Owners of above-ground pools find sand and leaves on the floor every morning, and often have no socket near the water. We supply accessories to a large maker of such pools, whose buyers go through our contract with us every year. They need a cordless pool cleaning robot. It must find its own way over the floor, take up the dirt and turn back at the walls until its charge is used.

The owner drops it in by hand and fishes it out with the pool's own pole. However it goes in, it must land the right way up. Children are about, so it must stop by itself out of the water. It spends whole summers in sun and chlorinated water. Worn running parts must change from outside with ordinary hand tools.

We mould plastics and assemble by hand. Our tool room builds moulds with straight slides only, no collapsing cores. Bought parts should be stock items with more than one seller, so that a contract year never hangs on one firm.

| Need | Target or limit |
|---|---|
| Yearly volume | 50,000 |
| Length × width × height | 430 × 310 × 210 mm at most |
| Mass, dry | 3.5 kg at most |
| Pool floor | 80 m², 2 m deep, slopes to 15° |
| Run on one charge | 3 h |
| Sealing | IP68 at 2 m |
| Dirt held | 1.5 litres, or 0.5 kg wet |
| Finest grain held | 0.25 mm |
| Upward pull when lifted out | 100 N |
| Openings that lead to power-driven parts | 8 mm at most |
| Charger plug | 5.5 × 2.1 mm, body up to 12 mm |
| Pool pole | 29 to 30 mm bore |

# The design

**What the floor asks of the drive**

The hardest moment is a 15° slope with a full load of sand. I expect the cleaner to weigh about 3.9 N under water, an estimate still to be tested. Half a kilogram of sand adds 0.5 × 9.81 × (1 − 1/2.65) = 3.05 N. The slope then asks (3.9 + 3.05) × sin 15° = 1.8 N, plus rolling drag. So I want about 2 N of push, and a light cleaner.

**Let the filter's water do the pushing**

Driven wheels need little power: 1.8 N at 0.15 m/s is 0.27 W. But 1.8 N on a 52.5 mm wheel radius is 94.5 mN·m at 27 rpm, so they need a gearbox and another sealed shaft. The filter needs a pump anyway. I throw the pump's water out behind and let the wheels run free.

To reverse, one pump could feed a gate that sends the water to either end. That gate would cover a mouth of about 1,430 mm², work in sandy water and need its own actuator. Two pumps back to back, one running at a time, need only a hanging flap at each mouth. The flap matters: without it the running pump would draw unfiltered water in through the idle mouth.

**Dirt below, dry pod above**

End to end, a 254 mm basket and a 216 mm pod take 470 mm, over the 430 mm limit before any skin. So I stack them. The basket fills the hull, the filter lies on top of it, and the pod hangs from the shell above. The basket pulls out downward, since the pod blocks the way up. Two silicone leaves on the basket's inlets fall shut when the flow stops.

Each inlet is 21 × 96 mm. At 93 L/min, less the eighth that I expect to leak in past the filter, the water enters at 0.34 m/s, faster than coarse sand settles. How well it lifts sand and leaves off the floor has to be tried.

With the basket out, a finger could reach a propeller's intake side through the hull's six windows of 74 × 63 mm, and only the dry stop would protect it. So seven bars cross each window and leave 6.7 mm at most. A tie beside the pod stiffens them: a sideways push of 10 N bends a bar by about 0.4 mm. Each drain would be 13 × 16 mm behind its soft flap, and one bar leaves 6.4 mm there. The bars cost some flow: they take a third of the windows' area, and the water passes them at about 0.1 m/s.

**Pump and jet**

Each propeller is 42 mm across in a bore that narrows from 43.9 to 43.5 mm, which leaves 0.8 to 0.9 mm at the tips. The duct flattens to a throat of 42 × 22 mm and opens to a mouth of 68 × 22.6 mm. I expect 105 L/min uphill: 1.75 kg/s × 1.22 m/s = 2.1 N. The duct widens by about 21° a side, so the jet may not fill the mouth. Thrust has to be measured.

The motor is a 12 V brushed can of size 545, rated at 55 mN·m. Uphill it draws about 25.5 W at 3,600 rpm (377 rad/s). At 60% efficiency that is 41 mN·m. The propeller sits on the shaft, driven by its flat, so there is no gearing. The motor's own bearings carry the thrust. Soft potting under the can leads its heat through a 2 mm floor to the water.

**Three hours from one pack**

Six 18650 cells of 3.5 Ah, three in series and two in parallel, give 10.8 V × 7 Ah = 75.6 Wh. The controller holds 18 W on level floor and downhill, and gives 25.5 W only uphill. With half the time uphill that makes 21.75 W, so three hours take 65 Wh. Cells of 2.5 Ah are cheaper, but their 54 Wh would last 2.5 h there, and just 3 h on level floor. The price of the larger cells is also time: at 1.8 A they charge for at least 3.9 h.

**Keeping the pod dry**

The pod is PC-ABS with a polycarbonate lid. A 2.5 mm silicone cord in a 2 mm groove is squeezed by a fifth. Water presses the lid shut. A failing cell would press it open, so a valve vents at 0.3 bar: 0.03 N/mm² × 15,400 mm² = 462 N, or 39 N on each of twelve screws. Its ports still have to be sized, and tested, for the rush of gas from a failing cell.

Two lip seals with grease between them close each shaft. The switch is a magnet that slides over a reed switch under the lid, so no shaft passes there. Only the charging socket and two water-sensing electrodes carry current through the lid. All wires stay inside, with keyed plugs, and the lid's leads are long enough to lay it aside.

**Steering without a steering motor**

Two 105 mm wheels run at the tail and one roller under the nose. The roller's fork swivels, with the roller 15 mm ahead of the swivel. Nose first, the roller is pushed and flips to a stop at 20°, so the cleaner curves with a radius of about 265 / tan 20° = 730 mm. Tail first, it trails straight. The lanes shift at each pass. A servo would do this more exactly, but needs another sealed shaft.

The swivel must turn easily. Floor friction of 0.04 on the 15 mm trail gives 0.6 N·mm per newton of nose load. The nose stands on a 4 mm ball, where I expect 0.4. An accelerometer on the board feels the wall, and the controller swaps the motors. Whether it feels so soft a bump as one at 0.15 m/s is still to be tested.

**Landing on its wheels**

Two stainless plates of 60 × 50 × 6 mm stand low in the hull, and two foam floats of about 100 cm³ sit under the shell's shoulders. The floats lift 1.8 N together, at least 63 mm above the plates' middles, which gives over 110 N·mm when the cleaner lies on its side. Nine 2.4 mm holes in the deck let trapped air out.

**Lifting it out**

The handle is glass-filled polypropylene on four 3.5 mm screws. A 100 N pull acts at x = 182 mm and the screw pairs stand at 143 and 161 mm, so the rear pair takes 100 × 39/18 = 217 N, or 108 N a screw. Over 7.7 mm of full thread that is 1.3 N/mm² of shear, where this plastic bears over 20. A separate hook has a 28.6 mm shank for the pole.

The basket comes up full: about 1.7 kg of water, 0.5 kg of dirt and 0.3 kg of its own make 25 N. Two sprung catches hold it: its weight draws their raked hooks in, and a sideways push of about 13 N at the hook frees each.

**Materials and moulds at 50,000 a year**

Each moulded piece gets its own mould, and every slide runs straight. Hull, shell and deck are ASA, which stands sun, with 2.2 to 2.8 mm walls. Basket and filter frame are polypropylene. Bushes, roller, fork and catches are acetal, which runs wet without grease. Axles and the roller's pin are headed from 316 stainless, ballast is stamped, and gaskets are cut from foam.

**Putting it together, and opening it again**

1. The pod takes seals, motors, clamps, potting, battery and board, then its lid, and is leak-tested.
2. Propellers, ducts, flaps, switch and panel go on the pod.
3. The pod is screwed into the shell, which already has deck and handle, and the floats are pressed on.
4. The hull takes ballast, catches, roller and wheels.
5. Eight screws from below join the halves, and the basket goes in last.

An axle's nut is held in a pocket of the hull. The owner prises off the hub cap and changes a wheel with a 4 mm hex key. The roller comes out downward with its fork, once a screw and washer under the nose are undone; then its clip frees the pin.

**Check against the brief**

| Target | Verdict |
|---|---|
| 50,000 a year | Met in the choice of processes: no mould makes over 100,000 pieces a year. Cost and hand assembly time not worked out |
| 430 × 310 × 210 mm | Met: 385 × 280 × 184 mm, and about 401 mm long with a flap open |
| 3.5 kg | Met: about 3.1 kg |
| 80 m² | To be tested. A 96 mm inlet at 0.15 m/s passes over 155 m² in 3 h, but the lanes overlap by chance |
| 15° slope | To be tested: 2.1 N expected against 1.8 N plus drag; a dirty filter eats into this. If it can't climb, propeller and duct must be reshaped |
| 3 h | To be tested: a new pack should last 75.6 / 18 = 4.2 h on level floor, and 75.6 / 21.75 = 3.5 h with half the time uphill. There it falls short once age has taken 14% of its charge. If it climbed all the time, even a new pack would last only 75.6 / 25.5 = 2.96 h. Whether an aged pack must still give 3 h on slopes is a question for the buyer; if so, the pod has to grow for more cells |
| IP68 at 2 m | To be tested |
| 1.5 litres, 0.5 kg | Met: about 1.7 litres |
| 0.25 mm grain | Met at the 0.2 mm mesh. About an eighth of the flow enters by the deck's holes and the seams, unfiltered |
| 100 N pull | To be tested: the handle's screws carry it, but strap and shell are unproven |
| 8 mm openings | Met: vanes leave about 6 mm at the mouths, and bars leave 6.4 mm at the drains and 6.7 mm at the hull's windows, which lie open when the basket is out |
| Charger plug | Met: a 13 mm window for a 12 mm body, over a 5.5 × 2.1 mm socket |
| Pole | Met: 28.6 mm shank in a bore of 29 to 30 mm |
| Summers in sun and chlorine | To be tested. ASA stands the sun, but chlorine attacks acetal: if bushes, roller, fork and catches don't last in pool water, they need another plastic, such as PVDF |
| Lands upright | To be tested. I expect buoyancy only 5 mm above the centre of mass, about half that with air trapped below, and a nose-down descent. If drops from all sides don't end on the wheels, plates and floats must both grow |
| Stops out of water | To be tested, once the controller's threshold between water and a wet film on the lid is worked out |
| Running parts change from outside | Met for wheels, roller and floor brushes. Missed for propellers, shaft seals, motors and outlet flaps, which need the housing opened. May a workshop open it for these? I must ask the buyer, since pumps that come out whole would need a new pod and shell |
| Stock bought parts | Missed for the shaft seal, which is made to order for the 3.175 mm shaft; in doubt for the motor, which needs a long, hard-chromed shaft. Two makers each must tool up for both, at extra cost |

One more weak spot is the jet's height. At 113 mm up, 2.1 N shifts up to 0.9 N between nose and wheels, so the roller's grip needs a trial on a slope.

Four points are still open, and the model below doesn't settle them:

1. The relief valve's ports, to be sized and tested with the 3.5 Ah cells: they hold up the cleaner's release.
2. The buyer's answer on the workshop: it holds it up too, since a no would change the pod.
3. Second makers for seal and motor: release waits for them.
4. The buyer's answer on the aged pack, which may change the pod too.

design.py (build123d, millimetres) builds the pieces and their assembly, and ends with product, the parts list, where each made piece names the folder of its shop programs. Its other words: bodies: what moves as one, the first standing still; joins: how the copies of a body hold; joints: a tree, each at 0 in the pose drawn; after: joints that move first; holds_by: the pair that keeps a setting, or hand, or load; lifted: off the floor for this move; flexible: thin and springy; stops: copies that meet at the end of a range; rolls: how it runs on the floor; cables: drawn only; order: each copy with the way it comes from, and how far; show: about six seconds of the product at work; comes_out: pulls right out; along: threaded on before the wire is fixed; beside: lies by the product; in_place: wound, tied or threaded where it sits; limbs: a latch, tab or flap that bends as part of its piece; carries: the load of its use; yearly: how many are made in a year; spec: the ratings, loads, sizes and flows of such a product; drives: what moves each axis; tools: tool points with their payload. Part 1 of 3:

FILE: design.py
"""Cordless pool floor cleaner, driven by two opposed water jets. The nose points to -x."""
import math
from collections import namedtuple
from functools import cache

from build123d import *


# ---- Moulding and screws
WALL = 2.8
DRAFT = 1.0
RIB_DRAFT = 0.6
PIN_DRAFT = 0.55
SHUT_DRAFT = 3.5  # edges along which a mould's halves shut on each other
FILLET, RIB_FILLET, TIGHT_FILLET = WALL / 2, 1, 0.7  # inside corners between walls, at ribs and thin walls, and where another piece lies close
GAP = 0.3
Screw = namedtuple("Screw", "d head high pilot clear boss")
SMALL = Screw(2.9, 5.5, 2.4, 2.3, 3.3, 6.6)
LARGE = Screw(3.5, 6.6, 2.9, 2.8, 3.9, 8.0)

# ---- Skin. A row is one outline in plan; it lies z high at x = 0 and falls toward the tail.
Row = namedtuple("Row", "nose tail half nose_run tail_run nose_full tail_full z fall")
DECK = Row(-46.5, 150, 49.5, 44, 46, 0.72, 0.68, 161.5, 0.06)
COVE_TOP = Row(-57, 158.5, 58.5, 50, 50, 0.69, 0.7, 152.6, 0.068)
CREASE = Row(-72, 170, 70, 60, 56, 0.67, 0.73, 147.4, 0.075)
DOME_MID = Row(-113, 177, 93.5, 98, 68, 0.67, 0.73, 126, 0.064)
DOME_FOOT = Row(-153, 181, 112.3, 128, 78, 0.73, 0.72, 101.8, 0.054)
LEDGE = Row(-156, 184, 115.3, 130, 81, 0.74, 0.72, 101.8, 0.054)
SHOULDER = Row(-185.2, 196.8, 119.3, 125, 87, 0.66, 0.73, 84.5, 0.042)
SEAM = Row(-186.5, 198, 120.5, 126, 88, 0.66, 0.73, 50, 0.048)
STEP = Row(-185.5, 197.3, 119.7, 125.5, 87.5, 0.66, 0.73, 39, 0.05)
COVE = Row(-178.5, 192, 115, 121, 84, 0.7, 0.73, 33.5, 0.05)
KEEL = Row(-176.5, 191, 114.5, 120, 84, 0.72, 0.73, 17.5, 0.02)
FLOOR = Row(-164, 183, 111, 130, 78, 0.7, 0.73, 11, 0)
BROW = SEAM._replace(z=152, fall=0.3)
LAP = 4
HEEL = [(-48, 42), (-10, 44), (8, 36), (24, 8)]  # the skirt's recess runs out along this curve
HEEL_COVE = [(109, -19), (116, -5), (124, 3)]  # distance from the middle, and how far the curve moves there
# Fender profiles (x, z) at three distances from the middle
FENDER = {64: [(54, 92), (63, 121), (88, 136), (126, 134.5), (158, 119), (176, 76)],
          114.5: [(52, 94), (78, 102), (106, 112), (135, 116.3), (165, 108), (202, 84)],
          124: [(56, 80), (82, 89), (109, 99), (137, 103), (167, 95), (204, 72)]}
ARCH = [(49.2, 46), (54, 69.5), (64, 87.5), (77.5, 99), (98, 107), (121, 110), (145, 107.5), (185, 93)]
BAY_X, BAY_Y = 48.7, 105  # front and inner wall of the wheel bays, at the floor
# Inside corners of the housing that are rounded, each by a spot at its middle
SHOULDER_CORNERS = [(-150, 88, 89), (192, 40, 75), (179, 83, 91), (155, 103, 111)]  # at nose and tail, and under a fender's lip
HOOD_CORNERS, LEDGE_CORNER = [(-173, 43, 113), (183, 43, 109), (-161, 40, 133)], (22, 113, 98)
KEEL_CORNERS, BAY_CORNERS = [(-146, 87, 23), (182, 61, 16)], [(46, 117, 40), (46, 113, 19)]

# ---- Hoods and flaps. "Out" is the distance from the pod's middle toward either mouth.
MID_X = 5
AXIS_Z = 113
HOOD = [(183, 48.7, 43.5, 136), (165, 48, 41.7, 135), (140, 47, 37, 133), (60, 45, 36.5, 131)]  # out, half width at the foot, at the shoulder, its height
HOOD_WALL, HOOD_FOOT, HOOD_TOP = 2.2, 80, 152
MOUTH_OUT, MOUTH_TOP, REAR_TOP, SILL_Z, MOUTH_EDGE = 179.5, 135.5, 136.8, 96.5, 1.3
SCOOP_OUT, SCOOP_ANGLE, SCOOP_R = 145, 36, 30
FLAP_HALF, FLAP_T, FLAP_ROLL, FLAP_OPEN = 38, 2.2, 4.2, 70
PIVOT_OUT, PIVOT_Z, PIVOT_D, PIVOT_LENGTH, PIVOT_COLLAR, PIVOT_PLAY = 173.6, 131.5, 2.6, 2, 0.25, 0.25
NOTCH_GAP = 1.2
TAIL_Y, TAIL_T, TAIL_STOP = 33.7, 3, [(-4.6, -2.75), (-8.6, -2.6)]  # a flap's tail and its stop face
SEAT_OUT, ROOF_Z = PIVOT_OUT + FLAP_ROLL - FLAP_T, MOUTH_TOP - HOOD_WALL
SEAT_HALF, SEAT_LEAN, SILL_STRIP = 42.3, 5.5, (88, 6, 3.5)  # the seat follows the hood's walls
SEAT_FOOT = SILL_Z - SILL_STRIP[1] - 0.1
SEAT_RIB_OUT, SEAT_RIB_T = 177, 3  # the hull's ribs under the seats, at their roots
CHAMBER_OUT, CHAMBER_IN = [(162.4, 38.4), (171, 40.4), (176.6, 40.4)], [(164.1, 36.3), (169, 38.5), (180, 38.5)]  # half plans

# ---- Deck and control panel
DECK_T, DECK_BOSS = 2.5, 7.5
DECK_GATE = DECK.tail - 1.5  # a flat on the deck's tail keeps the gate's vestige off the shell
VENTS = [(-39, 0), *((x, side * y) for x, y in ((-31.5, 33), (0.5, 42.5), (46, 43.5), (97, 42.5)) for side in (-1, 1))]
VENT_D = 2.4
DECK_SCREWS = [(x, side * y) for x, y in ((-14, 37.5), (118, 33)) for side in (-1, 1)]
PANEL_X, PANEL_L, PANEL_W, PANEL_R = 24, 95, 43.5, 6
SLIDER_X, SLIDER_Y, SLIDER_TRAVEL, SLIDER_Z = -8, 2.5, 10, 155.2
MAGNET_D, MAGNET_Z, MAGNET_COVER, FRICTION_Z, RAIL_X, RUNNER_X = 7, -3, 1.3, -2.4, 7.1, 8.8
FIN_L, FIN_T, NUB_D, NUB_Y = 16, 2.2, 4, -6
RECESS_FROM, RECESS_TO, RECESS_Z, RECESS_CORNER = -19, 1.5, 158.3, 5
LAMP_X, LAMP_L, LAMP_W = 35.5, 32, 4.4
SOCKET_X, SOCKET_Z, SOCKET_FLANGE, SOCKET_WINDOW = 62, 151.5, 10, 13  # the window passes a DC plug with a 12 mm body
PLUG_SQUEEZE, PLUG_BEAD, TETHER_AT, TETHER_D = 0.4, 0.5, (67.6, 7.3), 1.8

# ---- Handle: a strap that is drawn along a line 32 degrees below the horizontal
STRAP_TILT, STRAP_T, BEAD_T, BEAD_W, STRAP_EDGE = 32, 3.8, 6.2, 3.6, 1.2
STRAP = [(102.5, 145), (60.5, 246.5)]  # outer face of a leg: half span, height square to that line
STRAP_CORNER = 16
STRAP_FRONT, STRAP_BACK = ((106, 107), (176, 190)), ((170.5, 107), (199.5, 168))
HANDLE_SCREWS = [(143, 81, 117), (161, 82, 104)]  # x, y, height of the seat
HANDLE_FOOT, HANDLE_BOSS = 102, 7.1
GRIP_RIBS, GRIP_PITCH = 13, 6.5

# ---- Wheels and roller
WHEEL_X, WHEEL_Y, WHEEL_R, WHEEL_W = 110, 126, 52.5, 28
RIM_IN, RIM_OUT, RIM_CREST, WEB_T = 45.6, 47.6, 48.3, 2.5
SPOKES, SPOKE_WALL, WINDOW_R, STAR_R, STAR_TOP = 6, 1.7, 28.3, 27.5, 10.5
TREADS, TREAD_DEPTH, TREAD_MID = 36, 1.9, -2.5
CAP_R, CAP_RISE, CAP_RIM, CAP_BARB, CAP_LEGS, CAP_LEG_AT = 19.8, 3.5, STAR_TOP - 2.5, 0.7, 3, 30
BUSH_D, BUSH_FROM, BUSH_TO, BUSH_FLANGE, BUSH_BARB, HUB_END = 12, -11, 5, 1.5, 0.3, 3.4
AXLE_D, AXLE_THREAD, AXLE_HEAD, AXLE_HEAD_T, AXLE_KEY, AXLE_SOCKET = 8, 10, 13, 4, 4, 2.8
AXLE_SEAT = BAY_Y - WALL - 0.2
AXLE_L = WHEEL_Y + BUSH_TO + GAP - AXLE_SEAT
NUT_Y, NUT_FLOOR, NUT_TOP = AXLE_SEAT - 4.5, WHEEL_R - 6.1, WHEEL_R + 6.5  # pocket of an axle's nut and washer
SWIVEL_X, TRAIL, SWIVEL_RANGE = -141, 15, 20
ROLLER_R, ROLLER_W = 15, 18
NICHE_X, NICHE_D, NICHE_TOP, FORK_CROWN, FORK_CHEEK, CROWN_R = -150, 49, 38, 32.5, 3.3, 14
FORK_HALF = ROLLER_W / 2 + GAP + FORK_CHEEK
KINGPIN_D, KINGPIN_L, KINGPIN_Z, BALL_D, BALL_PRESS = 4, 45, 28.3, 4, 0.08
FORK_BOSS, FORK_BOSS_TOP, BALL_Z = 9.2, 42, KINGPIN_Z + KINGPIN_L + BALL_D / 2
KEEPER_R, KEEPER_D, KEEPER_Z, KEEPER_WASHER = 13, 7, FORK_CROWN - 0.5, (4.3, 12, 1)  # the swivel's stop and keeper
ROLLER_PIN, PIN_HEAD, PIN_HEAD_T, PIN_GROOVE, PIN_END, CLIP_T = 4, 6.5, 1.5, 3.2, 2.2, 0.6  # groove for a DIN 6799 clip
PIN_GRIP = 2 * FORK_HALF + 0.2

# ---- Hull, basket and filters
BASKET_X, BASKET_L, BASKET_W, BASKET_R, BASKET_TOP, BASKET_WALL, BASKET_RIM = 25, 246, 144, 22, 74, 2.4, 4
WELL_L, WELL_W, WELL_R, WELL_TOP = 258.6, 156.6, 28, 83
WELL_WINDOW, WINDOW_PITCH = (74, 63, 14), (80, 69)
GUARD_BARS, GUARD_T, GUARD_PITCH, GUARD_TIE = 7, 3, 9.6, 46  # bars across each window; the tie's distance from the middle
DRAIN_BAR = 3.2
CATCH_OUT = BASKET_L / 2 + BASKET_RIM + 0.4
CATCH_W, CATCH_T, CATCH_FOOT, CATCH_TOP, CATCH_SCREW = 22, 2.8, 15, 72, 10
CATCH_HOOK, CATCH_Z, CATCH_RAKE, CATCH_FLARE, CATCH_OPEN = 4.4, 24, 5, 4, 7
INLET_X, INLET_L, INLET_W, INLET_TOP, INLET_LAND, INLET_STUDS = 70, 22, 96, 30, 11, (-36, -12, 12, 36)
INLET_ROOT = INLET_X - INLET_L / 2 - INLET_LAND + 4
LEAF_T, STUD_D, STUD_BARB = 1.5, 3, 0.5
BRUSH_X, BRUSH_L, BRUSH_T, BRUSH_SEAT, BRUSH_STUDS = 37, 120, 4, 6, (-50, 0, 50)
BRISTLES, BRISTLE_D, BRISTLE_RAKE = 47, 1.4, 25
BAR_W, FINGER_POCKET = 12, (20, 64, 20)
FRAME_L, FRAME_W, FRAME_R = BASKET_L + 7, BASKET_W + 7, BASKET_R + 3.5
FRAME_T, FRAME_LIP, MESH_T, SPONGE_T, FRAME_RIBS = 2.4, 1.7, 0.3, 8, (-60, 0, 60)
MESH_Z, FRAME_TOP = BASKET_TOP + 1, BASKET_TOP + FRAME_T
CLIP_X, CLIP_W, CLIP_Z, CLIP_BARB, CLIP_RIBS = 80, 16, 60, 0.75, (-5, 5)
CLIP_Y = FRAME_W / 2 - FRAME_LIP - 0.45  # the end of the basket's ribs, under which a clip catches
CLIP_WINDOW = CLIP_Y - 2.4
GASKET_T, GASKET_W, GASKET_OVER, GASKET_SQUEEZE = 2, 4, 0.2, 0.6
CATCH_RIBS = (-7, 0, 7)
DRAIN_X, DRAIN_Y, DRAIN_L, DRAIN_W, DRAIN_STUDS = -127, 41, 13, 16, (-6, 6)
BALLAST_X, BALLAST_Y, BALLAST, BALLAST_RIBS, BALLAST_GUIDE = -20, 95, (60, 6, 50), (-12, 12), 30
HULL_SCREWS = [(x, side * y, z) for x, y, z in ((-138, 62, 92), (-65, 96, 100), (25, 96, 100), (168, 62, 84)) for side in (-1, 1)]
TOWER_FLOOR = 2.5
# A float lies over each ballast plate, on the shell's bosses for the two hull screws there
FLOAT_FROM, FLOAT_R, FLOAT_Z, FLOAT_HOLE, FLOAT_SLOT = 64, 8.5, 102, 7.2, (4, 89)  # slot for a ballast rib: width, inner end
FLOAT_ROOF = {38: [(62, 143), (85, 127.5), (105, 106)], 54: [(62, 137), (85, 123.5), (105, 105)]}  # profiles (y, z) at two distances from its middle

# ---- Pod, pumps and board
POD_L, POD_W, POD_R, POD_FLOOR, POD_TOP, POD_WALL = 182.1, 75.5, 13, 90.5, 135, 3  # the room, at its rim
FLANGE_W, FLANGE_T, CORD, GROOVE_W, GROOVE_DEPTH, GROOVE_AT, GROOVE_R = 7.2, 4.4, 2.5, 3.2, 2, 3.6, 0.5
LID_T, LID_TOP, LID_DOME = 3, 150.5, (4.5, 139, 62)  # dome: middle, length, width
LID_SCREWS = [*((x, side * 48.5) for x in (-66, -22, 22, 66) for side in (-1, 1)), *((end * 101.5, side * 21.5) for end in (-1, 1) for side in (-1, 1))]
POD_SCREWS = [(end * 44, side * 55) for end in (-1, 1) for side in (-1, 1)]
POD_SPIGOT, POD_SLOT, DUCT_SLOT = 1.2, 0.8, 0.6  # depth of a spigot; how much longer than wide a slot is
# Size 545 motor face: 13 mm pilot, two M3 holes 25 mm apart, 3.175 mm shaft with a flat. No screw passes the pod's wall.
MOTOR_OUT, MOTOR_D, MOTOR_L, MOTOR_PILOT, MOTOR_HOLES, SHAFT_D, SHAFT_FLAT, SHAFT_L = 90, 36, 50, 13, 25, 3.175, 2.7, 28
TERMINAL_Z, TERMINAL_L = 12, 5
SEAL_OUT, SEAL_D, SEAL_T = 94.3, 14, 4
SEAL_MOUTH = SEAL_OUT + 2 * SEAL_T + 0.8
CLAMP_FROM, CLAMP_TO, CLAMP_WALL, CLAMP_Z, CLAMP_EAR, CLAMP_SCREW = 37.8, 54, 2, AXIS_Z + 3, 3, (47, 24.5)
TROUGH_FROM, TROUGH_W, TROUGH_TOP, TROUGH_FLOOR, BRIDGE_TOP = 45, 40, 104, 2, 102
PROP_OUT, PROP_D, PROP_HUB, PROP_L, PROP_PITCH, BLADES, BLADE_SPAN, SET_SCREW_Z = 108, 42, 11, 13, 34, 3, 90, 5.5
DUCT_OUT, DUCT_BORE, DUCT_WALL, DUCT_NECK, DUCT_THROAT, DUCT_Y, DUCT_LUG = 107, 43.5, 2, 124, 142, 46.5, 3.5
THROAT, NOZZLE = (42, 22), (68, 22.6)
EAR_OUT = 89
PACK, PACK_Z = (56, 70, 38), POD_FLOOR + 2  # six 18650 cells, three in series and two in parallel
BOARD_L, BOARD_W, BOARD_T, BOARD_Z, BOARD_POST = 84, 54, 1.6, 134.6, (38, 23)
BOARD_SCREWS = [(end * BOARD_POST[0], side * BOARD_POST[1]) for end in (-1, 1) for side in (-1, 1)]
PLUG_X, PLUG_Y, PLUG_Z, PACK_PLUG_Y = (36, 48), 15, 141, 13  # a lead's end on its pin, and the back of its plug
PROBE_OUT, PROBE_Y, PROBE_D, PROBE_CORD, PROBE_GLAND = 78, 17, 4, 1.5, (7.6, 1.15)
RELIEF_AT, RELIEF_D, RELIEF_STEM, RELIEF_PORT, RELIEF_PORT_R = (82, 14), 12, 2.6, 1.8, 3.6
DESICCANT_AT, EAR_Y, CRADLE_Y, CRADLE_X, VANE_Z, VANE_L = (66, -29.5), 41, 30.5, 14, 3.9, 6

# ---- Retrieval hook; its shank fits a telescopic pool pole of 29 to 30 mm bore
SHANK_D, SHANK_L, SHANK_WALL, HOOK_W, HOOK_T, BUTTON_X, BUTTON_D = 28.6, 86, 2.5, 14, 9, 52, 6
HOOK_AT = (-10, 225)
HOOK_LINE = [(92, 0), (118, 0), (140, 4.5), (162, 9), (180, 4), (190, -14), (189, -37), (181, -53), (170, -64)]

LOW = (Align.CENTER, Align.CENTER, Align.MIN)
ENDS = [Rot(0, 0, 180), Rot(0, 0, 0)]  # front, rear
POD = Pos(MID_X, 0, 0)
OUTWARD = Rot(0, 90, 0)


# ---------------------------------------------------------------- drafted features
def drafted(outline, z0, z1, draft):
    """The outline stands at z0 and narrows toward z1."""
    with BuildPart() as feature:
        extrude(outline, amount=abs(z1 - z0), dir=(0, 0, 1), taper=draft)
    return Pos(0, 0, z0) * (feature.part if z1 > z0 else feature.part.mirror(Plane.XY))


def slab(length, width, radius, z0, z1, draft=DRAFT):
    with BuildSketch() as outline:
        RectangleRounded(length, width, radius) if radius else Rectangle(length, width)
    return drafted(outline.sketch, z0, z1, draft)


def prism(points, z0, z1, draft=DRAFT):
    with BuildSketch() as outline:
        Polygon(*points, align=None)
    return drafted(outline.sketch, z0, z1, draft)


def oblong(length, width, z0, z1, draft=DRAFT):
    with BuildSketch() as outline:
        SlotOverall(length, width)
    return drafted(outline.sketch, z0, z1, draft)


def slot(d, longer, z0, z1, lead=0.0):
    """A hole that is longer along x, with a lead-in at z0."""
    hole = oblong(d + longer, d, z0, z1, 0)
    return hole + oblong(d + longer + 2 * lead, d + 2 * lead, z0, z0 + math.copysign(lead, z1 - z0), 45) if lead else hole


def level(shape, z):
    """The edges that lie at that height."""
    return ShapeList(e for e in shape.edges() if all(abs((e @ u).Z - z) < 0.01 for u in (0, 0.5, 1)))


def corners_at(shape, *spots):
    """The edges whose middles lie nearest to these spots, and to their mirror images."""
    edges = shape.edges()
    return [min(edges, key=lambda e: (e @ 0.5 - Vector(x, side * y, z)).length) for x, y, z in spots for side in (-1, 1)]


def rounded(shape, z, radius):
    """The shape, with its edges at that height rounded."""
    return shape.fillet(radius, level(shape, z))


def blended(wall, feature, radius):
    """The two as one, with a round root where they meet."""
    with BuildPart() as both:
        add(wall)
        add(feature)
        fillet(both.edges(Select.NEW), radius)
    return both.part


def footed(feature, z, radius):
    """The feature with a round root, on a thin patch of the floor that lies at that height."""
    low, high, rim = feature.bounding_box().min, feature.bounding_box().max, radius + 0.4
    with BuildPart() as foot:
        add([feature, box(low.X - rim, high.X + rim, low.Y - rim, high.Y + rim, z - 0.5, z)])
        fillet([e for e in level(foot.part, z) if low.X - 0.1 < (e @ 0.5).X < high.X + 0.1 and low.Y - 0.1 < (e @ 0.5).Y < high.Y + 0.1], radius)
    return foot.part


def turned(points):
    """A body of revolution about z through the points (r, z)."""
    with BuildPart() as feature:
        with BuildSketch(Plane.XZ):
            Polygon(*points, align=None)
        revolve(axis=Axis.Z)
    return feature.part


def peg(d, z0, z1, draft=DRAFT, lead=0.0):
    """d across at z0 and narrower toward z1. As a hole it takes a lead-in at z0."""
    way, tip = math.copysign(1, z1 - z0), d / 2 - abs(z1 - z0) * slope(draft)
    mouth = [(d / 2 + lead, z0), (d / 2, z0 + way * lead)] if lead else [(d / 2, z0)]
    return turned([(0, z0), *mouth, (tip, z1), (0, z1)])


def pilot(screw, z0, z1, brittle=False):
    """It is wider in polycarbonate and in glass-filled plastics."""
    return peg(screw.pilot + (0.3 if brittle else 0.1), z0, z1, PIN_DRAFT, lead=0.4)


def stud(d, grip, z, way):
    """A soft stud: it stands on z, is pulled through a wall that is grip thick, and catches behind it."""
    r = d / 2
    return turned([(r, z + way * h) for r, h in ((0, -0.5), (r, -0.5), (r, grip), (r + STUD_BARB, grip), (r - 0.5, grip + 1.4), (0, grip + 1.4))])


def waisted(d, z0, z1, lead):
    """A bearing bore, d across in its middle, where the two core pins meet."""
    r = d / 2 + (z1 - z0) / 2 * slope(PIN_DRAFT)
    return turned([(0, z0), (r + lead, z0), (r, z0 + lead), (d / 2, (z0 + z1) / 2), (r, z1 - lead), (r + lead, z1), (0, z1)])


def slope(angle):
    return math.tan(math.radians(angle))


def polar(r, angle):
    return r * math.cos(math.radians(angle)), r * math.sin(math.radians(angle))


def box(x0, x1, y0, y1, z0, z1):
    return Solid.make_box(x1 - x0, y1 - y0, z1 - z0, Plane((x0, y0, z0)))


def both_sides(shape):
    return [shape, shape.mirror(Plane.XZ)]


def mirrored(half):
    """The whole plan of a half plan."""
    return [(x, -y) for x, y in half] + half[::-1]


# ---------------------------------------------------------------- skin; t is the depth under the outer face
def mix(a, b, share):
    return Row(*(u + (v - u) * share for u, v in zip(a, b)))


def height(row, x):
    return row.z - row.fall * x


def plan(row, inset=0.0, drop=0.0, tail_inset=None):
    nose, tail, half = row.nose + inset, row.tail - (tail_inset or inset), row.half - inset
    front, back = row.nose + row.nose_run, row.tail - row.tail_run
    runs = [[(nose, 0), (nose, half * row.nose_full), (front + (nose - front) * row.nose_full, half), (front, half)],
            [(front, half), (back, half)],
            [(back, half), (back + (tail - back) * row.tail_full, half), (tail, half * row.tail_full), (tail, 0)]]
    with BuildLine() as line:
        for side in (-1, 1):
            for run in runs:
                points = [(x, side * y, height(row, x) - drop) for x, y in run]
                Bezier(*points) if len(run) > 2 else Line(*points)
    return Face(line.wire())


def under(row, drop=0.0):
    """All that lies below a row's plane."""
    with BuildPart() as feature:
        with BuildSketch(Plane.XZ):
            Polygon((-300, -60), (300, -60), (300, height(row, 300) - drop), (-300, height(row, -300) - drop), align=None)
        extrude(amount=200, both=True)
    return feature.part


def hood(t, scooped):
    with BuildPart() as feature:
        for out, foot, half, z in HOOD:
            lean, rise = (foot - half) / (z - HOOD_FOOT), (HOOD_TOP - t - z) * 0.75
            with BuildSketch(Plane.YZ.offset(out)):
                with BuildLine():
                    Polyline((half - t, z), (foot - t, HOOD_FOOT - 2 * t), (t - foot, HOOD_FOOT - 2 * t), (t - half, z))
                    for side in (-1, 1):
                        Bezier([(side * y, h) for y, h in ((half - t, z), (half - t - lean * rise, z + rise), ((half - t) * 0.6, HOOD_TOP - t), (0, HOOD_TOP - t))])
                make_face()
        loft()
        top, knee = (MOUTH_TOP if scooped else REAR_TOP) - t, SCOOP_OUT - t / 3
        ramp = [(knee, top), (knee - 35, top + 35 * slope(SCOOP_ANGLE)), (65, top + 35 * slope(SCOOP_ANGLE))] if scooped else [(65, top)]
        with BuildSketch(Plane.XZ) as side_view:
            Polygon((65, 70), (MOUTH_OUT + 1.5 - t, 70), (MOUTH_OUT - t, top), *ramp, align=None)
            if scooped:
                fillet(side_view.vertices().sort_by_distance((knee, top))[0], SCOOP_R + t)
            if not t:
                fillet(side_view.vertices().sort_by_distance((MOUTH_OUT, top))[0], 2 * MOUTH_EDGE)
        extrude(amount=60, both=True, mode=Mode.INTERSECT)
        if not t:
            fillet([e for e in feature.edges() if (e @ 0.5).X > MOUTH_OUT - 1 and HOOD_FOOT + 1 < (e @ 0.5).Z < MOUTH_TOP - 5], MOUTH_EDGE)
    return feature.part


def fender(t):
    with BuildPart() as feature:
        for (y, profile), inward in zip(FENDER.items(), (0, 0.6, 0.6)):
            with BuildSketch(Plane.XZ.offset(y - t * inward)):
                with BuildLine():
                    crest = Spline([(x + t * shift, z - t * 1.05) for (x, z), shift in zip(profile, (0.7, 0.5, 0.3, 0, -0.4, -0.5))])
                    Polyline(crest @ 0, ((crest @ 0).X, 60), ((crest @ 1).X, 60), crest @ 1)
                make_face()
        loft(ruled=True)
        # Its bevelled lip follows the tail's outline
        loft([plan(BROW, -8, 110), plan(BROW, -8, 10 + 1.6 * t), plan(BROW, 32, 1.6 * t - 40)], ruled=True, mode=Mode.INTERSECT)
    return feature.part


@cache
def shell_skin(t):
    band_foot = mix(SHOULDER, LEDGE, -0.5)
    crease = plan(CREASE, 0.4 * t, 0.95 * t, 0.8 * t)
    with BuildPart() as skin:
        loft([plan(band_foot._replace(z=30), t), plan(band_foot, 0.9 * t, 0.5 * t), plan(LEDGE, 0.8 * t, t)], ruled=True)
        loft([plan(DOME_FOOT, 0.5 * t, t, 0.9 * t), plan(DOME_MID, 0.65 * t, 0.8 * t, t), crease])
        loft([crease, plan(COVE_TOP, 0.45 * t, t), plan(DECK, -0.5 * t, 1.7 * t)])
        for end, scooped in zip(ENDS, (True, False)):
            add(POD * end * hood(t * HOOD_WALL / WALL, scooped))
        add(both_sides(fender(t)))
        loft([plan(SEAM, t, t), plan(mix(SEAM, SHOULDER, 4), t)], mode=Mode.INTERSECT)
    return skin.part


@cache
def hull_skin(t):
    flare, chine = mix(COVE, STEP, 1.6), mix(FLOOR, KEEL, 3)
    with BuildPart() as skin:
        foot, crest = plan(mix(COVE, KEEL, 0.45), t, -0.2 * t), plan(flare, t, -0.5 * t)
        loft([plan(mix(COVE, KEEL, 1.5)._replace(z=5, fall=0), t), foot])
        loft([foot, plan(mix(COVE, STEP, 0.3)._replace(z=COVE.z), t, -0.4 * t), crest])
        loft([crest, plan(flare._replace(z=75), t)])
        with BuildPart(mode=Mode.PRIVATE) as heel:
            for y, grow in HEEL_COVE:
                with BuildSketch(Plane.XZ.offset(y - t)):
                    with BuildLine():
                        run_out = Bezier([(x + (grow + t / 2) * along, z + (grow + t / 2) * up) for (x, z), along, up in zip(HEEL, (0, 0.2, 0.8, 1), (0.9, 1, 0.6, 0))])
                        Polyline(run_out @ 0, (HEEL[0][0], 70), (210, 70), (210, HEEL[-1][1]), run_out @ 1)
                    make_face()
            loft()
        add(both_sides(heel.part))
        loft([plan(mix(SEAM, STEP, 4)._replace(z=2), t), plan(SEAM, t, -3 * t)], mode=Mode.INTERSECT)
        loft([plan(FLOOR, 0.4 * t, -t), plan(chine, 0.4 * t, -t), plan(chine._replace(z=80), 0.4 * t)], ruled=True, mode=Mode.INTERSECT)
    return skin.part


def wheel_bay(grow=0.0):
    """The room for the near wheel, open downward and outward."""
    return Pos(BAY_X + 110, -BAY_Y - 50, 0) * slab(220 + 2 * grow, 100 + 2 * grow, 5 + grow, 0, 140, 0.8)


def wheel_arch(grow=0.0):
    with BuildPart() as feature:
        with BuildSketch(Plane.XZ.offset(95)):
            with BuildLine():
                curve = Spline([(x - grow, z + grow) for x, z in ARCH])
                Polyline(curve @ 0, (ARCH[0][0] - 4, 20), (ARCH[-1][0], 20), curve @ 1)
            make_face()
        extrude(amount=70)
        add(Pos(-1, 0, 0) * wheel_bay(grow), mode=Mode.INTERSECT)
    return feature.part


def flap_notch(grow=0.0):
    return Pos(PIVOT_OUT - FLAP_ROLL - NOTCH_GAP / 2 + 8.5, 0, 0) * slab(17, 2 * (FLAP_HALF + NOTCH_GAP + grow), 0, MOUTH_TOP + 5, SILL_Z - grow, PIN_DRAFT)


def deck_seat(x):
    """Height of the end of a deck boss."""
    return round(height(DECK, x) - DECK_T - DECK_BOSS, 1)


def panel_outline(grow, z0, z1, draft=DRAFT):
    return Pos(PANEL_X, 0, 0) * slab(PANEL_L + 2 * grow, PANEL_W + 2 * grow, PANEL_R + grow, z0, z1, draft)


# ---------------------------------------------------------------- body
@cache
def make_shell():
    ballast_top, spigot = FLOOR.z + WALL + BALLAST[2] + GAP, POD_TOP - POD_SPIGOT
    with BuildPart(mode=Mode.PRIVATE) as room:
        add(shell_skin(WALL))
        fillet(corners_at(room.part, *SHOULDER_CORNERS), FILLET)
        fillet(corners_at(room.part, *HOOD_CORNERS, LEDGE_CORNER), TIGHT_FILLET)
        # Ribs, bosses and cups under the skin
        for rib in [Pos(BALLAST_X + x, side * (BALLAST_Y + 12), 0) for x in BALLAST_RIBS for side in (-1, 1)]:
            add(rib * slab(2.8, 34, 0, ballast_top + 65, ballast_top, RIB_DRAFT), mode=Mode.SUBTRACT)
            fillet(room.edges(Select.NEW), TIGHT_FILLET)
        add([Pos(x, y, 0) * (peg(LARGE.boss + 0.6, z + 38, z, 0.75) - pilot(LARGE, z, z + 38)) for x, y, z in HULL_SCREWS], mode=Mode.SUBTRACT)
        add([POD * Pos(x, y, 0) * (peg(LARGE.boss, POD_TOP + 22, spigot) - pilot(LARGE, spigot, POD_TOP + 22)) for x, y in POD_SCREWS], mode=Mode.SUBTRACT)
        add([Pos(x, y, 0) * peg(SMALL.boss + 5, deck_seat(x) + 10, deck_seat(x) - 2) for x, y in DECK_SCREWS], mode=Mode.SUBTRACT)
        for cup in [Pos(x, side * y, 0) * peg(HANDLE_BOSS + 5.6, z + 16, z - 2.5) for x, y, z in HANDLE_SCREWS for side in (-1, 1)]:
            add(cup, mode=Mode.SUBTRACT)
            fillet(room.edges(Select.NEW), RIB_FILLET)
        # A cross rib shuts each axle nut's pocket
        with Locations((WHEEL_X, -NUT_Y), (WHEEL_X, NUT_Y)):
            add(blended(*[slab(*plan_size, 0, NUT_TOP + 68, NUT_TOP + GAP, PIN_DRAFT) for plan_size in ((2.8, 9.2), (10, 2.8))], TIGHT_FILLET), mode=Mode.SUBTRACT)
        # A pad brings the rear hood's roof down to the duct's rim, as low as the front one
        add(POD * Pos(PIVOT_OUT - 3.5, 0, 0) * slab(19, 2 * SEAT_HALF, 0, REAR_TOP, ROOF_Z), mode=Mode.SUBTRACT)
    with BuildPart(mode=Mode.PRIVATE) as opening:
        loft([plan(DECK, 4, 8), plan(DECK, 4, -1)])
        with Locations(*[(x, y + math.copysign(8, y)) for x, y in DECK_SCREWS]):
            add(slab(14, 30, 6.9, 130, 170, 0), mode=Mode.SUBTRACT)
    with BuildPart() as shell:
        add(shell_skin(0))
        add(room.part, mode=Mode.SUBTRACT)
        # Lap for the hull, seat for the deck
        loft([plan(SEAM, WALL / 2 - 0.1, 1), plan(SEAM, WALL / 2 + 0.15, -LAP - GAP)], mode=Mode.SUBTRACT)
        loft([plan(DECK, 0.8, DECK_T), plan(DECK, 0.6, -1)], mode=Mode.SUBTRACT)
        add(opening.part, mode=Mode.SUBTRACT)
        add(both_sides(wheel_arch()), mode=Mode.SUBTRACT)
        add([POD * end * flap_notch() for end in ENDS], mode=Mode.SUBTRACT)
        # Cups for the bosses of deck and handle
        for x, y in DECK_SCREWS:
            with Locations((x, y)):
                add([peg(SMALL.boss + 1, deck_seat(x) + 12, deck_seat(x)), peg(SMALL.clear, deck_seat(x) + 1, deck_seat(x) - 3, 0)], mode=Mode.SUBTRACT)
        for x, y, z in HANDLE_SCREWS:
            with Locations((x, y), (x, -y)):
                add([peg(HANDLE_BOSS + 1.1, z + 16, z), peg(LARGE.clear, z + 1, z - 4, 0)], mode=Mode.SUBTRACT)
    return shell.part


def make_deck():
    with BuildPart() as deck:
        loft([plan(DECK, 1.0, DECK_T), plan(DECK, 1.1)])
        split(bisect_by=Plane((DECK_GATE, 0, height(DECK, DECK_GATE) - DECK_T), z_dir=(-1, 0, -slope(DRAFT))))
        for x, y in DECK_SCREWS:
            with Locations((x, y)):
                add(peg(SMALL.boss, deck_seat(x) + DECK_BOSS + 0.8, deck_seat(x)))
                add(pilot(SMALL, deck_seat(x), deck_seat(x) + DECK_BOSS + 0.8), mode=Mode.SUBTRACT)
        add(panel_outline(0.8, 166, 152), mode=Mode.SUBTRACT)
        chamfer(deck.faces().filter_by(GeomType.PLANE).sort_by(SortBy.AREA)[-2:].sort_by(Axis.Z)[-1].inner_wires()[0].edges(), 1)
        with Locations(*VENTS):
            add(peg(VENT_D, 150, 166, 0), mode=Mode.SUBTRACT)
    return deck.part


def basket_well(grow=0.0):
    """The room that the basket, its catches and the roller take in the hull, and the coring under the axle nuts, all open downward."""
    catch_bay = slab(2 * (CATCH_OUT + CATCH_FOOT + 1.5 + grow), CATCH_W + 3 + 2 * grow, 2 + grow, FLOOR.z - 1, CATCH_TOP + grow)
    well = slab(WELL_L + 2 * grow, WELL_W + 2 * grow, WELL_R + grow, FLOOR.z - 1, WELL_TOP + grow)
    niche = Pos(NICHE_X, 0, 0) * peg(NICHE_D + 2 * grow, FLOOR.z - 1, NICHE_TOP + grow)
    keeper_bay = Pos(SWIVEL_X + KEEPER_R - 3, 0, 0) * slab(19.4 + 2 * grow, 14 + 2 * grow, 3 + grow, FLOOR.z - 1, NICHE_TOP + grow)
    nut_coring = Pos(WHEEL_X, NUT_Y, 0) * slab(11 + 2 * grow, 8.6 + 2 * grow, 2.5 + grow, FLOOR.z - 1, NUT_FLOOR - WALL + grow, RIB_DRAFT)
    return [Pos(BASKET_X, 0, 0) * rounded(well, WELL_TOP + grow, FILLET + grow), Pos(BASKET_X, 0, 0) * (catch_bay if grow else rounded(catch_bay, CATCH_TOP, TIGHT_FILLET)),
            *[rounded(room, NICHE_TOP + grow, FILLET + grow / 2) for room in (niche, keeper_bay)], *both_sides(rounded(nut_coring, NUT_FLOOR - WALL + grow, FILLET + grow))]


def bay_reach(less=0.0):
    """How far the hull's wheel bays rise inside the shell; their edges lean in from the seam."""
    t, rise = WALL + GAP / 2 + less, 90
    with BuildPart() as reach:
        loft([plan(SEAM, t - 0.2, 0.2 / slope(SHUT_DRAFT)), plan(SEAM, t + rise * slope(SHUT_DRAFT), -rise)])
        add(shell_skin(t), mode=Mode.INTERSECT)
    return reach.part


def screw_well(z, grow=0.0):
    return peg(LARGE.head + 4.6 + 2 * grow, FLOOR.z - 1, z - TOWER_FLOOR + grow)


def swivel_bore():
    """Room for the fork's boss, the kingpin's long bearing, and the seat of the thrust ball."""
    r, mouth, shoulder = KINGPIN_D / 2, FORK_BOSS_TOP + 1, BALL_Z - 1.3
    return turned([(0, NICHE_TOP - 1), (FORK_BOSS / 2 + 1, NICHE_TOP - 1), (FORK_BOSS / 2 + 0.9, mouth), (r + 0.8, mouth), (r + 0.3, mouth + 0.5), (r + 0.1, shoulder - 0.2),
                   ((BALL_D - BALL_PRESS) / 2, shoulder), ((BALL_D - BALL_PRESS) / 2, BALL_Z + BALL_D / 2), (0, BALL_Z + BALL_D / 2)])


def seat_rib(start, way, z):
    """It runs outward from x = start and carries a duct's mouth, so that the flap hangs clear of the shell's sill"""
    end = MID_X + way * SEAT_RIB_OUT
    return Pos((start + end) / 2, 0, 0) * slab(abs(end - start), SEAT_RIB_T, 0, z, SEAT_FOOT, PIN_DRAFT)


@cache
def make_hull():
    floor = FLOOR.z + WALL
    well, catch_bays, niche, keeper_bay = basket_well(WALL)[:4]
    nut_tower = Pos(WHEEL_X, -NUT_Y - 0.2, 0) * slab(17, 15, 1, FLOOR.z - 1, NUT_TOP, RIB_DRAFT)
    bays = both_sides(blended(wheel_bay(WALL), nut_tower, RIB_FILLET))
    with BuildPart(mode=Mode.PRIVATE) as room:
        add(rounded(hull_skin(WALL), floor, FILLET))
        fillet(corners_at(room.part, *KEEL_CORNERS), FILLET)
        add(both_sides(wheel_bay(WALL)), mode=Mode.SUBTRACT)
        fillet(corners_at(room.part, *BAY_CORNERS), RIB_FILLET)
        add([footed(bay, floor, FILLET) for bay in bays], mode=Mode.SUBTRACT)
    with BuildPart(mode=Mode.PRIVATE) as bay_walls:
        add(bays)
        add(bay_reach(), mode=Mode.INTERSECT)
    with BuildPart(mode=Mode.PRIVATE) as inside:
        # Basket well, roller niche, screw towers, swivel tower and ballast guides
        ribbed_well = blended(blended(well, catch_bays, FILLET), seat_rib(BASKET_X + CATCH_OUT + CATCH_FOOT + 1, 1, FLOOR.z - 1), RIB_FILLET)
        add([footed(wall, floor, FILLET) for wall in (ribbed_well, niche, keeper_bay)])
        for x, y, z in HULL_SCREWS:
            with Locations((x, y)):
                add(footed(peg(LARGE.head + 9.2, FLOOR.z, z + 1.5), floor, FILLET))
        swivel_tower = Pos(SWIVEL_X, 0, 0) * (peg(FORK_BOSS + 6.2, NICHE_TOP, FORK_BOSS_TOP + 3.8) + peg(KINGPIN_D + 6.8, FORK_BOSS_TOP + 1, BALL_Z + 4.8))
        add(footed(blended(swivel_tower, seat_rib(SWIVEL_X - 2, -1, NICHE_TOP), RIB_FILLET), NICHE_TOP + WALL, FILLET))
        add(Pos(SWIVEL_X + KEEPER_R, 0, 0) * peg(KEEPER_D + 0.4, NICHE_TOP, KEEPER_Z + 15.5))
        for side in (-1, 1):
            with Locations((BASKET_X + side * (CATCH_OUT + CATCH_SCREW), 0)):
                add(peg(LARGE.boss, CATCH_TOP + 1, CATCH_TOP + 13))
            # A guide at each end of a ballast plate; between them the water runs off
            with Locations(*[(BALLAST_X + end * BALLAST[0] / 2, side * BALLAST_Y) for end in (-1, 1)]):
                add(footed(slab(6, BALLAST[1] + 6, 1, FLOOR.z, floor + BALLAST_GUIDE, RIB_DRAFT), floor, RIB_FILLET))
        add(hull_skin(WALL / 2).fuse(box(-175, 185, -106, 106, 30, 110)), mode=Mode.INTERSECT)
    with BuildPart() as hull:
        add(hull_skin(0))
        loft([plan(SEAM, WALL / 2 + 0.1, 1), plan(SEAM, WALL / 2 + 0.35, -LAP)])
        add(room.part, mode=Mode.SUBTRACT)
        add(bay_walls.part)
        add(inside.part)
        add(both_sides(wheel_bay()), mode=Mode.SUBTRACT)
        add(basket_well(), mode=Mode.SUBTRACT)
        # Six windows over the filter
        with Locations((BASKET_X, 0)):
            with GridLocations(*WINDOW_PITCH, 3, 2):
                add(slab(*WELL_WINDOW, WELL_TOP - 1, WELL_TOP + WALL + 1, 0), mode=Mode.SUBTRACT)
            # Bars keep fingers from the propellers while the basket is out. They lie on top of the sponge, and a tie on each side of the pod stiffens them
            bar_heights = (FRAME_TOP + SPONGE_T, WELL_TOP + WALL + 0.7)
            with GridLocations(WINDOW_PITCH[0], 1, 3, 1):
                with GridLocations(GUARD_PITCH, 1, GUARD_BARS, 1):
                    add(slab(GUARD_T, WINDOW_PITCH[1] + WELL_WINDOW[1] + 3, 0, *bar_heights, RIB_DRAFT))
            with GridLocations(1, 2 * GUARD_TIE, 1, 2):
                add(slab(2 * WINDOW_PITCH[0] + WELL_WINDOW[0] + 3, GUARD_T, 0, *bar_heights, RIB_DRAFT))
        for x, y, z in HULL_SCREWS:
            with Locations((x, y)):
                add([screw_well(z), peg(LARGE.clear, z - 4, z + 1, 0), peg(LARGE.boss + 0.4, z + 1.5, z, 0, lead=0.5)], mode=Mode.SUBTRACT)
        # Swivel bearing, and the boss that stops the fork and carries its keeper
        with Locations((SWIVEL_X, 0)):
            add(swivel_bore(), mode=Mode.SUBTRACT)
        with Locations((SWIVEL_X + KEEPER_R, 0)):
            add(peg(KEEPER_D + 0.1, NICHE_TOP + 1, KEEPER_Z, PIN_DRAFT))
            add(pilot(LARGE, KEEPER_Z, KEEPER_Z + 13.3), mode=Mode.SUBTRACT)
        # Pockets that keep the axles' nuts and washers, so that a wheel is changed from outside
        add(both_sides(Pos(WHEEL_X, 0, 0) * nut_pocket()), mode=Mode.SUBTRACT)
        for side in (-1, 1):
            with Locations((BASKET_X + side * (CATCH_OUT + CATCH_SCREW), 0)):
                add(pilot(LARGE, CATCH_TOP, CATCH_TOP + 11.3), mode=Mode.SUBTRACT)
            with Locations((BALLAST_X, side * BALLAST_Y)):
                add(slab(BALLAST[0] + 1, BALLAST[1] + 1, 0, floor + BALLAST_GUIDE + 1, floor, PIN_DRAFT), mode=Mode.SUBTRACT)
            # Drain, parted by a guard bar, and the holes for the studs of its flap
            with Locations((DRAIN_X, side * DRAIN_Y)):
                with GridLocations(1, (DRAIN_W + DRAIN_BAR) / 2, 1, 2):
                    add(slab(DRAIN_L, (DRAIN_W - DRAIN_BAR) / 2, 3, FLOOR.z - 1, floor + 1, 0), mode=Mode.SUBTRACT)
                with Locations(*[(-DRAIN_L, y) for y in DRAIN_STUDS]):
                    add(peg(STUD_D, FLOOR.z - 1, floor + 1, 0), mode=Mode.SUBTRACT)
            # Axle boss
            with Locations(Pos(WHEEL_X, 0, WHEEL_R) * Rot(-90 * side, 0, 0)):
                boss_end = WHEEL_Y + BUSH_FROM - GAP
                add(peg(AXLE_D + 7, BAY_Y, boss_end))
                fillet(hull.edges(Select.NEW), FILLET)
                add(peg(AXLE_D + 0.2, boss_end, AXLE_SEAT - 1, 0, lead=0.5), mode=Mode.SUBTRACT)
    return hull.part


def nut_pocket():
    """Open upward: slots for an M6 washer, for the flats of its lock nut and for the thread's tip."""
    with BuildPart() as pocket:
        for width, near, far, floor in ((12.7, -1, 2, NUT_FLOOR), (10.5, 1, 9.1, NUT_FLOOR), (6.8, 8, 14, WHEEL_R - 3.4)):
            with Locations((0, AXLE_SEAT - (near + far) / 2)):
                add(slab(width, far - near, 0, NUT_TOP + 1, floor, RIB_DRAFT))
        add(box(-10, 10, 0, AXLE_SEAT, 0, NUT_TOP + 1), mode=Mode.INTERSECT)
    return pocket.part


STRAP_PLANE = Plane((0, 0, 0), x_dir=(0, 1, 0), z_dir=(math.cos(math.radians(STRAP_TILT)), 0, -math.sin(math.radians(STRAP_TILT))))


def strap_form(t):
    """All that lies more than t under the handle's outer face."""
    (foot, low), (half, top) = STRAP
    lean = math.atan2(foot - half, top - low)
    across = t / math.cos(lean)
    with BuildPart() as form:
        with BuildSketch(STRAP_PLANE) as arch:
            corner = half - across + t * math.tan(lean)
            Polygon((across - foot, low), (foot - across, low), (corner, top - t), (-corner, top - t), align=None)
            fillet(arch.vertices().group_by(Axis.Y)[-1], STRAP_CORNER - t)
        extrude(amount=200, both=True)
    return form.part


def strap_face(edge, back=0.0):
    """The plane through the handle's front or rear edge; its normal points to the tail."""
    (x0, z0), (x1, z1) = edge
    return Plane((x0, 0, z0), x_dir=(0, 1, 0), z_dir=(z1 - z0, 0, x0 - x1)).offset(back)


def make_handle():
    front, back = strap_face(STRAP_FRONT), strap_face(STRAP_BACK)
    on = lambda edges, plane: [e for e in edges if all(abs(plane.to_local_coords(e @ u).Z) < 0.01 and STRAP_PLANE.to_local_coords(e @ 0.5).Y > STRAP[0][1] + 1 for u in (0, 1))]
    with BuildPart(mode=Mode.PRIVATE) as bead:
        add(strap_form(0))
        add(strap_form(BEAD_T), mode=Mode.SUBTRACT)
        split(bisect_by=front)
        split(bisect_by=front.offset(BEAD_W), keep=Keep.BOTTOM)
    with BuildPart(mode=Mode.PRIVATE) as bosses:
        add([Pos(x, side * y, 0) * peg(HANDLE_BOSS + 0.6, z + 27, z, PIN_DRAFT) for x, y, z in HANDLE_SCREWS for side in (-1, 1)])
        add(strap_form(0.5), mode=Mode.INTERSECT)
    with BuildPart() as handle:
        add(strap_form(0))
        add(strap_form(STRAP_T), mode=Mode.SUBTRACT)
        split(bisect_by=front)
        split(bisect_by=back, keep=Keep.BOTTOM)
        add(bead.part)
        fillet(on(handle.edges(), front) + on(handle.edges(), back), STRAP_EDGE)
        # Slanting ribs under the grip
        grip = Plane(STRAP_PLANE.from_local_coords((0, STRAP[1][1] - STRAP_T, 0)), x_dir=(0, 1, 0), z_dir=-STRAP_PLANE.y_dir)
        middle = (front.to_local_coords(grip.origin).Z / -front.z_dir.dot(STRAP_PLANE.z_dir) + back.to_local_coords(grip.origin).Z / -back.z_dir.dot(STRAP_PLANE.z_dir)) / 2
        for k in range(GRIP_RIBS):
            with Locations(grip.location * Pos((k - (GRIP_RIBS - 1) / 2) * GRIP_PITCH, middle + 1, 0) * Rot(0, 0, -50)):
                add(slab(22, 3.4, 0, -0.2, 0.8, 42))
        # The feet follow the fenders
        add(both_sides(fender(-0.1)), mode=Mode.SUBTRACT)
        add(box(90, 210, -120, 120, 60, HANDLE_FOOT), mode=Mode.SUBTRACT)
        add(bosses.part)
        add([Pos(x, side * y, 0) * pilot(LARGE, z, z + 15.5, brittle=True) for x, y, z in HANDLE_SCREWS for side in (-1, 1)], mode=Mode.SUBTRACT)
    return handle.part


def make_outlet_flap():
    """About its pivot; the jet pushes toward +x."""
    back, drop = FLAP_ROLL - FLAP_T, PIVOT_Z - SILL_Z - 0.6
    with BuildPart(mode=Mode.PRIVATE) as hollow:
        with BuildSketch(Plane.XZ):
            with BuildLine():
                corner = RadiusArc((0, back), (back, 0), back)
                Polyline(corner @ 1, (back, -16), (-20, -16), (-20, 6), (-3.3, 6), (-3.3, back + 0.05), corner @ 0)
            make_face()
        extrude(amount=FLAP_HALF, both=True)
        add(OUTWARD * slab(40, 2 * FLAP_HALF - 2.8, 0, -20, 3, RIB_DRAFT), mode=Mode.INTERSECT)
    with BuildPart(mode=Mode.PRIVATE) as tail:
        with BuildSketch(Plane.XZ):
            Circle(FLAP_ROLL - 0.01)
            Polygon((0, 1.3), (TAIL_STOP[1][0], 1.1), *TAIL_STOP[::-1], (back + 1, -4.4), (back + 1, 0), align=None)
        extrude(amount=TAIL_T, both=True)
        add(OUTWARD * slab(20, TAIL_T + 0.1, 0, FLAP_ROLL - 1, -10, PIN_DRAFT), mode=Mode.INTERSECT)
    with BuildPart() as flap:
        with BuildSketch(Plane.XZ):
            Circle(FLAP_ROLL)
            with Locations((back, -drop)):
                Rectangle(FLAP_T, drop, align=(Align.MIN, Align.MIN))
            Rectangle(FLAP_ROLL, FLAP_ROLL, align=(Align.MIN, Align.MAX))
        extrude(amount=FLAP_HALF, both=True)
        add(OUTWARD * slab(100, 2 * FLAP_HALF, 0, 0, 5, RIB_DRAFT).fuse(slab(100, 2 * FLAP_HALF, 0, 0, -20, RIB_DRAFT)), mode=Mode.INTERSECT)
        # It is cored from behind, and two short tails stop it
        add(hollow.part, mode=Mode.SUBTRACT)
        add(both_sides(Pos(0, TAIL_Y, 0) * tail.part))
        # The collars of its pivots keep its edges off the cheeks
        with Locations(Rot(90, 0, 0), Rot(-90, 0, 0)):
            add([peg(PIVOT_D, FLAP_HALF - 1, FLAP_HALF + PIVOT_LENGTH, 0), peg(5, FLAP_HALF - 1, FLAP_HALF + PIVOT_COLLAR, 0)])
        # The fine line under the roll
        add(box(FLAP_ROLL - 0.3, FLAP_ROLL + 1, -FLAP_HALF, FLAP_HALF, -4.6, -3.8), mode=Mode.SUBTRACT)
    return flap.part


# ---------------------------------------------------------------- control panel
def slider_way(grow=0.0):
    """The notch in the panel's skirt that the slider's plate runs into."""
    return Pos(SLIDER_X, -PANEL_W / 2 - 2, 0) * slab(22 + 2 * grow, 11, 0, LID_TOP - 1, RECESS_Z - 1.3 + grow, SHUT_DRAFT)

def make_panel():
    with BuildPart(mode=Mode.PRIVATE) as shoulder:
        add(panel_outline(2.2, LID_TOP, 166))
        add(under(DECK, DECK_T + 0.1), mode=Mode.INTERSECT)
    with BuildPart(mode=Mode.PRIVATE) as room:
        add(panel_outline(-1.4, LID_TOP - 1, 166))
        add(under(DECK, 2.2), mode=Mode.INTERSECT)
        add(box(-40, RECESS_TO + 4, -30, 30, RECESS_Z - 1.3, 170), mode=Mode.SUBTRACT)
        fillet([e for e in room.edges() if min((e @ u).Z for u in (0, 1)) > LID_TOP and abs((e @ 0.5).X - RECESS_TO - 4) > 0.1], RIB_FILLET)
    with BuildPart() as panel:
        add(panel_outline(0.3, LID_TOP, 166))
        add(under(DECK, 0.2), mode=Mode.INTERSECT)
        chamfer(panel.faces().sort_by(Axis.Z)[-1].edges(), 1.2)
        # Finger recess round the switch: a rim wraps its front corners, and its rear wall is ramped and bevelled
        side, corner = PANEL_W / 2 + 1, RECESS_CORNER
        floor = [(RECESS_FROM, side - corner - 1.5), (RECESS_FROM + corner + 1.5, side), (RECESS_TO + corner / 2, side), (RECESS_TO, side - corner)]
        add(prism(mirrored(floor), RECESS_Z, RECESS_Z + 6, -25), mode=Mode.SUBTRACT)
        add(shoulder.part)
        add(room.part, mode=Mode.SUBTRACT)
        # Windows for the slider, whose ends stop it, the lamp, the charging socket and the plug's tether
        reach = -NUB_Y + NUB_D / 2 + SLIDER_TRAVEL
        add(box(SLIDER_X - FIN_L / 2 - GAP, SLIDER_X + FIN_L / 2 + GAP, SLIDER_Y - reach, SLIDER_Y + FIN_T / 2, SLIDER_Z, 166), mode=Mode.SUBTRACT)
        add(slider_way(), mode=Mode.SUBTRACT)
        with Locations((LAMP_X, 0)):
            add(oblong(LAMP_L + 0.4, LAMP_W + 0.4, 152, 166, 0), mode=Mode.SUBTRACT)
        with Locations((SOCKET_X, 0)):
            add(peg(SOCKET_WINDOW, 152, 166, 0), mode=Mode.SUBTRACT)
        with Locations(TETHER_AT):
            add(peg(TETHER_D + 0.2, 152, 166, 0), mode=Mode.SUBTRACT)
    return panel.part


def magnet_pocket(top):
    return peg(MAGNET_D + 0.2, MAGNET_Z - MAGNET_COVER, top, PIN_DRAFT, lead=0.3)


def make_slider():
    """Its plate stands on z = 0. The magnet is glued and potted in its pocket, and works a reed switch of 10 to 15 AT through the lid.
    Over the reed's middle it has no pull along it (off); at the other stop it gives 2.3 mT (on)."""
    with BuildPart() as slider:
        with Locations((0, -3)):
            add(slab(20, 32, 1.5, 0, 1.6))
        add(slab(FIN_L, FIN_T, 0.6, 1.6, 8))
        with Locations((0, NUB_Y)):
            add(peg(NUB_D, 1.6, 3.4, 0))
            fillet(slider.edges().filter_by(GeomType.CIRCLE).filter_by_position(Axis.Z, 3.3, 3.5), 1)
        add(peg(9.5, 0, MAGNET_Z - MAGNET_COVER, RIB_DRAFT))
        add(magnet_pocket(0), mode=Mode.SUBTRACT)
        with Locations((-RUNNER_X, -3), (RUNNER_X, -3)):
            add(slab(1.2, 22, 0, 0, -1.6))
    return slider.part


def make_lamp_window():
    with BuildPart() as window:
        with Locations((LAMP_X, 0)):
            add(oblong(LAMP_L, LAMP_W, LID_TOP, 166, RIB_DRAFT))
        add(under(DECK, -1), mode=Mode.INTERSECT)
        chamfer(window.faces().sort_by(Axis.Z)[-1].edges(), 0.9)
        with Locations((LAMP_X, 0)):
            add(oblong(LAMP_L + 5, LAMP_W + 5, LID_TOP, LID_TOP + 1.5))
            add(oblong(LAMP_L, LAMP_W, LID_TOP, LID_TOP - 4, RIB_DRAFT))
    return window.part


def make_charging_plug():
    front = SOCKET_X - 6.5
    with BuildPart() as plug:
        with Locations((SOCKET_X + 1, 0)):
            add(slab(15, 18, 1, 155, 162))
        add(under(DECK, -1), mode=Mode.INTERSECT)
        add(under(DECK, 0.2), mode=Mode.SUBTRACT)
        # Arched lip for a finger nail
        z = height(DECK, front)
        with BuildSketch(Plane.YZ.offset(front - 1.5)):
            Polygon((-9, z), (-5.8, z), (-4.5, z + 1.6), (4.5, z + 1.6), (5.8, z), (9, z), (6, z + 3), (-6, z + 3), align=None)
        extrude(amount=1.5)
        with BuildSketch(Plane.YZ.offset(front)):
            Polygon((-9, z), (9, z), (6, z + 3), (-6, z + 3), align=None)
        extrude(amount=1.5)
        # A cap that is stretched over the socket's flange; its bead catches under the panel
        r, bore, top, bead = SOCKET_WINDOW / 2 - 0.2, SOCKET_FLANGE / 2 - PLUG_SQUEEZE, height(DECK, SOCKET_X) + 0.4, height(DECK, SOCKET_X + 7) - 2.3
        with Locations((SOCKET_X, 0)):
            add(turned([(0, top), (r, top), (r, bead + 0.4), (r + 0.2 + PLUG_BEAD, bead - 0.1), (r + 0.2 + PLUG_BEAD, bead - 0.5), (r - 0.2, bead - 1.6), (r - 0.3, SOCKET_Z + 0.2),
                        (bore + 0.5, SOCKET_Z + 0.2), (bore, SOCKET_Z + 0.7), (bore - 0.1, top - 1.6), (0, top - 1.6)]))
        # The tether slides in the panel as the cap is lifted and swung aside
        with Locations(TETHER_AT):
            add(stud(TETHER_D, 5, height(DECK, TETHER_AT[0]), -1))
    return plug.part


# ---------------------------------------------------------------- wheels; the outer face is +z
def spoke_window(grow, z1):
    """The block between two spokes, from the wheel's middle plane to z1."""
    return [(WINDOW_R - grow, -9.3 - grow * 0.6), (50, -20.3 - grow * 1.15), (50, 20.3 + grow * 1.15), (WINDOW_R - grow, 9.3 + grow * 0.6)], 0, z1


def star_pocket():
    return prism([(CAP_R + 2.4, -2.6), (STAR_R - 1.7, -1.5), (STAR_R - 1.7, 1.5), (CAP_R + 2.4, 2.6)], 0, STAR_TOP - 2)


@cache
def make_wheel():
    half = WHEEL_W / 2
    with BuildPart() as wheel:
        add(peg(2 * RIM_OUT - 2, 0, WEB_T, 0))
        with PolarLocations(0, SPOKES, 180 / SPOKES):
            add([prism(*spoke_window(SPOKE_WALL / 2 + 0.25, z)) for z in (half, -half + 2)])
        with PolarLocations(0, SPOKES, 180 / SPOKES):
            add([prism(*spoke_window(-SPOKE_WALL / 2, z)[:1], z, 0, RIB_DRAFT) for z in (half, -half)], mode=Mode.SUBTRACT)
        # The spokes are dished
        add(turned([(0, -half), (RIM_IN + 1, -half), (RIM_IN + 1, half), (WINDOW_R - 3, STAR_TOP), (0, STAR_TOP)]), mode=Mode.INTERSECT)
        add(turned([(RIM_IN, 0), (RIM_IN + 0.3, -half), (RIM_OUT, -half), (RIM_CREST, 0), (RIM_OUT, half), (RIM_IN + 0.3, half)]))
        # Star round the cap
        add(peg(2 * CAP_R + 5.4, 0, STAR_TOP))
        with PolarLocations(0, SPOKES):
            add(prism([(CAP_R, -5.6), (STAR_R, -3), (STAR_R, 3), (CAP_R, 5.6)], 0, STAR_TOP))
            add(star_pocket(), mode=Mode.SUBTRACT)
        add(peg(2 * CAP_R + 0.7, STAR_TOP, WEB_T, RIB_DRAFT, lead=0.4), mode=Mode.SUBTRACT)
        # Hub, and three windows for the cap's legs
        add([peg(BUSH_D + 5.4, 0, z) for z in (HUB_END, BUSH_FROM + BUSH_FLANGE)])
        add(peg(BUSH_D - 0.1, BUSH_FROM + BUSH_FLANGE, BUSH_TO, PIN_DRAFT, lead=0.4), mode=Mode.SUBTRACT)
        with PolarLocations(0, CAP_LEGS, CAP_LEG_AT):
            add(ring_part(CAP_R - 3.4, CAP_R + 0.25, 30, -1, WEB_T + 1), mode=Mode.SUBTRACT)
    return wheel.part


def ring_part(r0, r1, angle, z0, z1):
    """A sector of a ring that lies evenly about +x."""
    with BuildPart() as feature:
        with BuildSketch(Plane.XZ.rotated((0, 0, -angle / 2))):
            Polygon((r0, z0), (r1, z0), (r1, z1), (r0, z1), align=None)
        revolve(axis=Axis.Z, revolution_arc=angle)
    return feature.part


def tyre_form(sink):
    half, r = WHEEL_W / 2 - 0.4 + sink / 5, WHEEL_R - sink
    with BuildPart() as form:
        with BuildSketch(Plane.XZ):
            with BuildLine():
                for side in (-1, 1):
                    Bezier((r, TREAD_MID), (r - 0.2, side * half * (0.65 - sink / 15)), (r - 0.3 - sink / 3, side * half * (0.98 - sink / 20)),
                        (RIM_OUT + 1.4 - sink / 3, side * half))
                Polyline((RIM_OUT + 1.4 - sink / 3, half), (RIM_IN, half), (RIM_IN, -half), (RIM_OUT + 1.4 - sink / 3, -half))
            make_face()
        revolve(axis=Axis.Z)
    return form.part
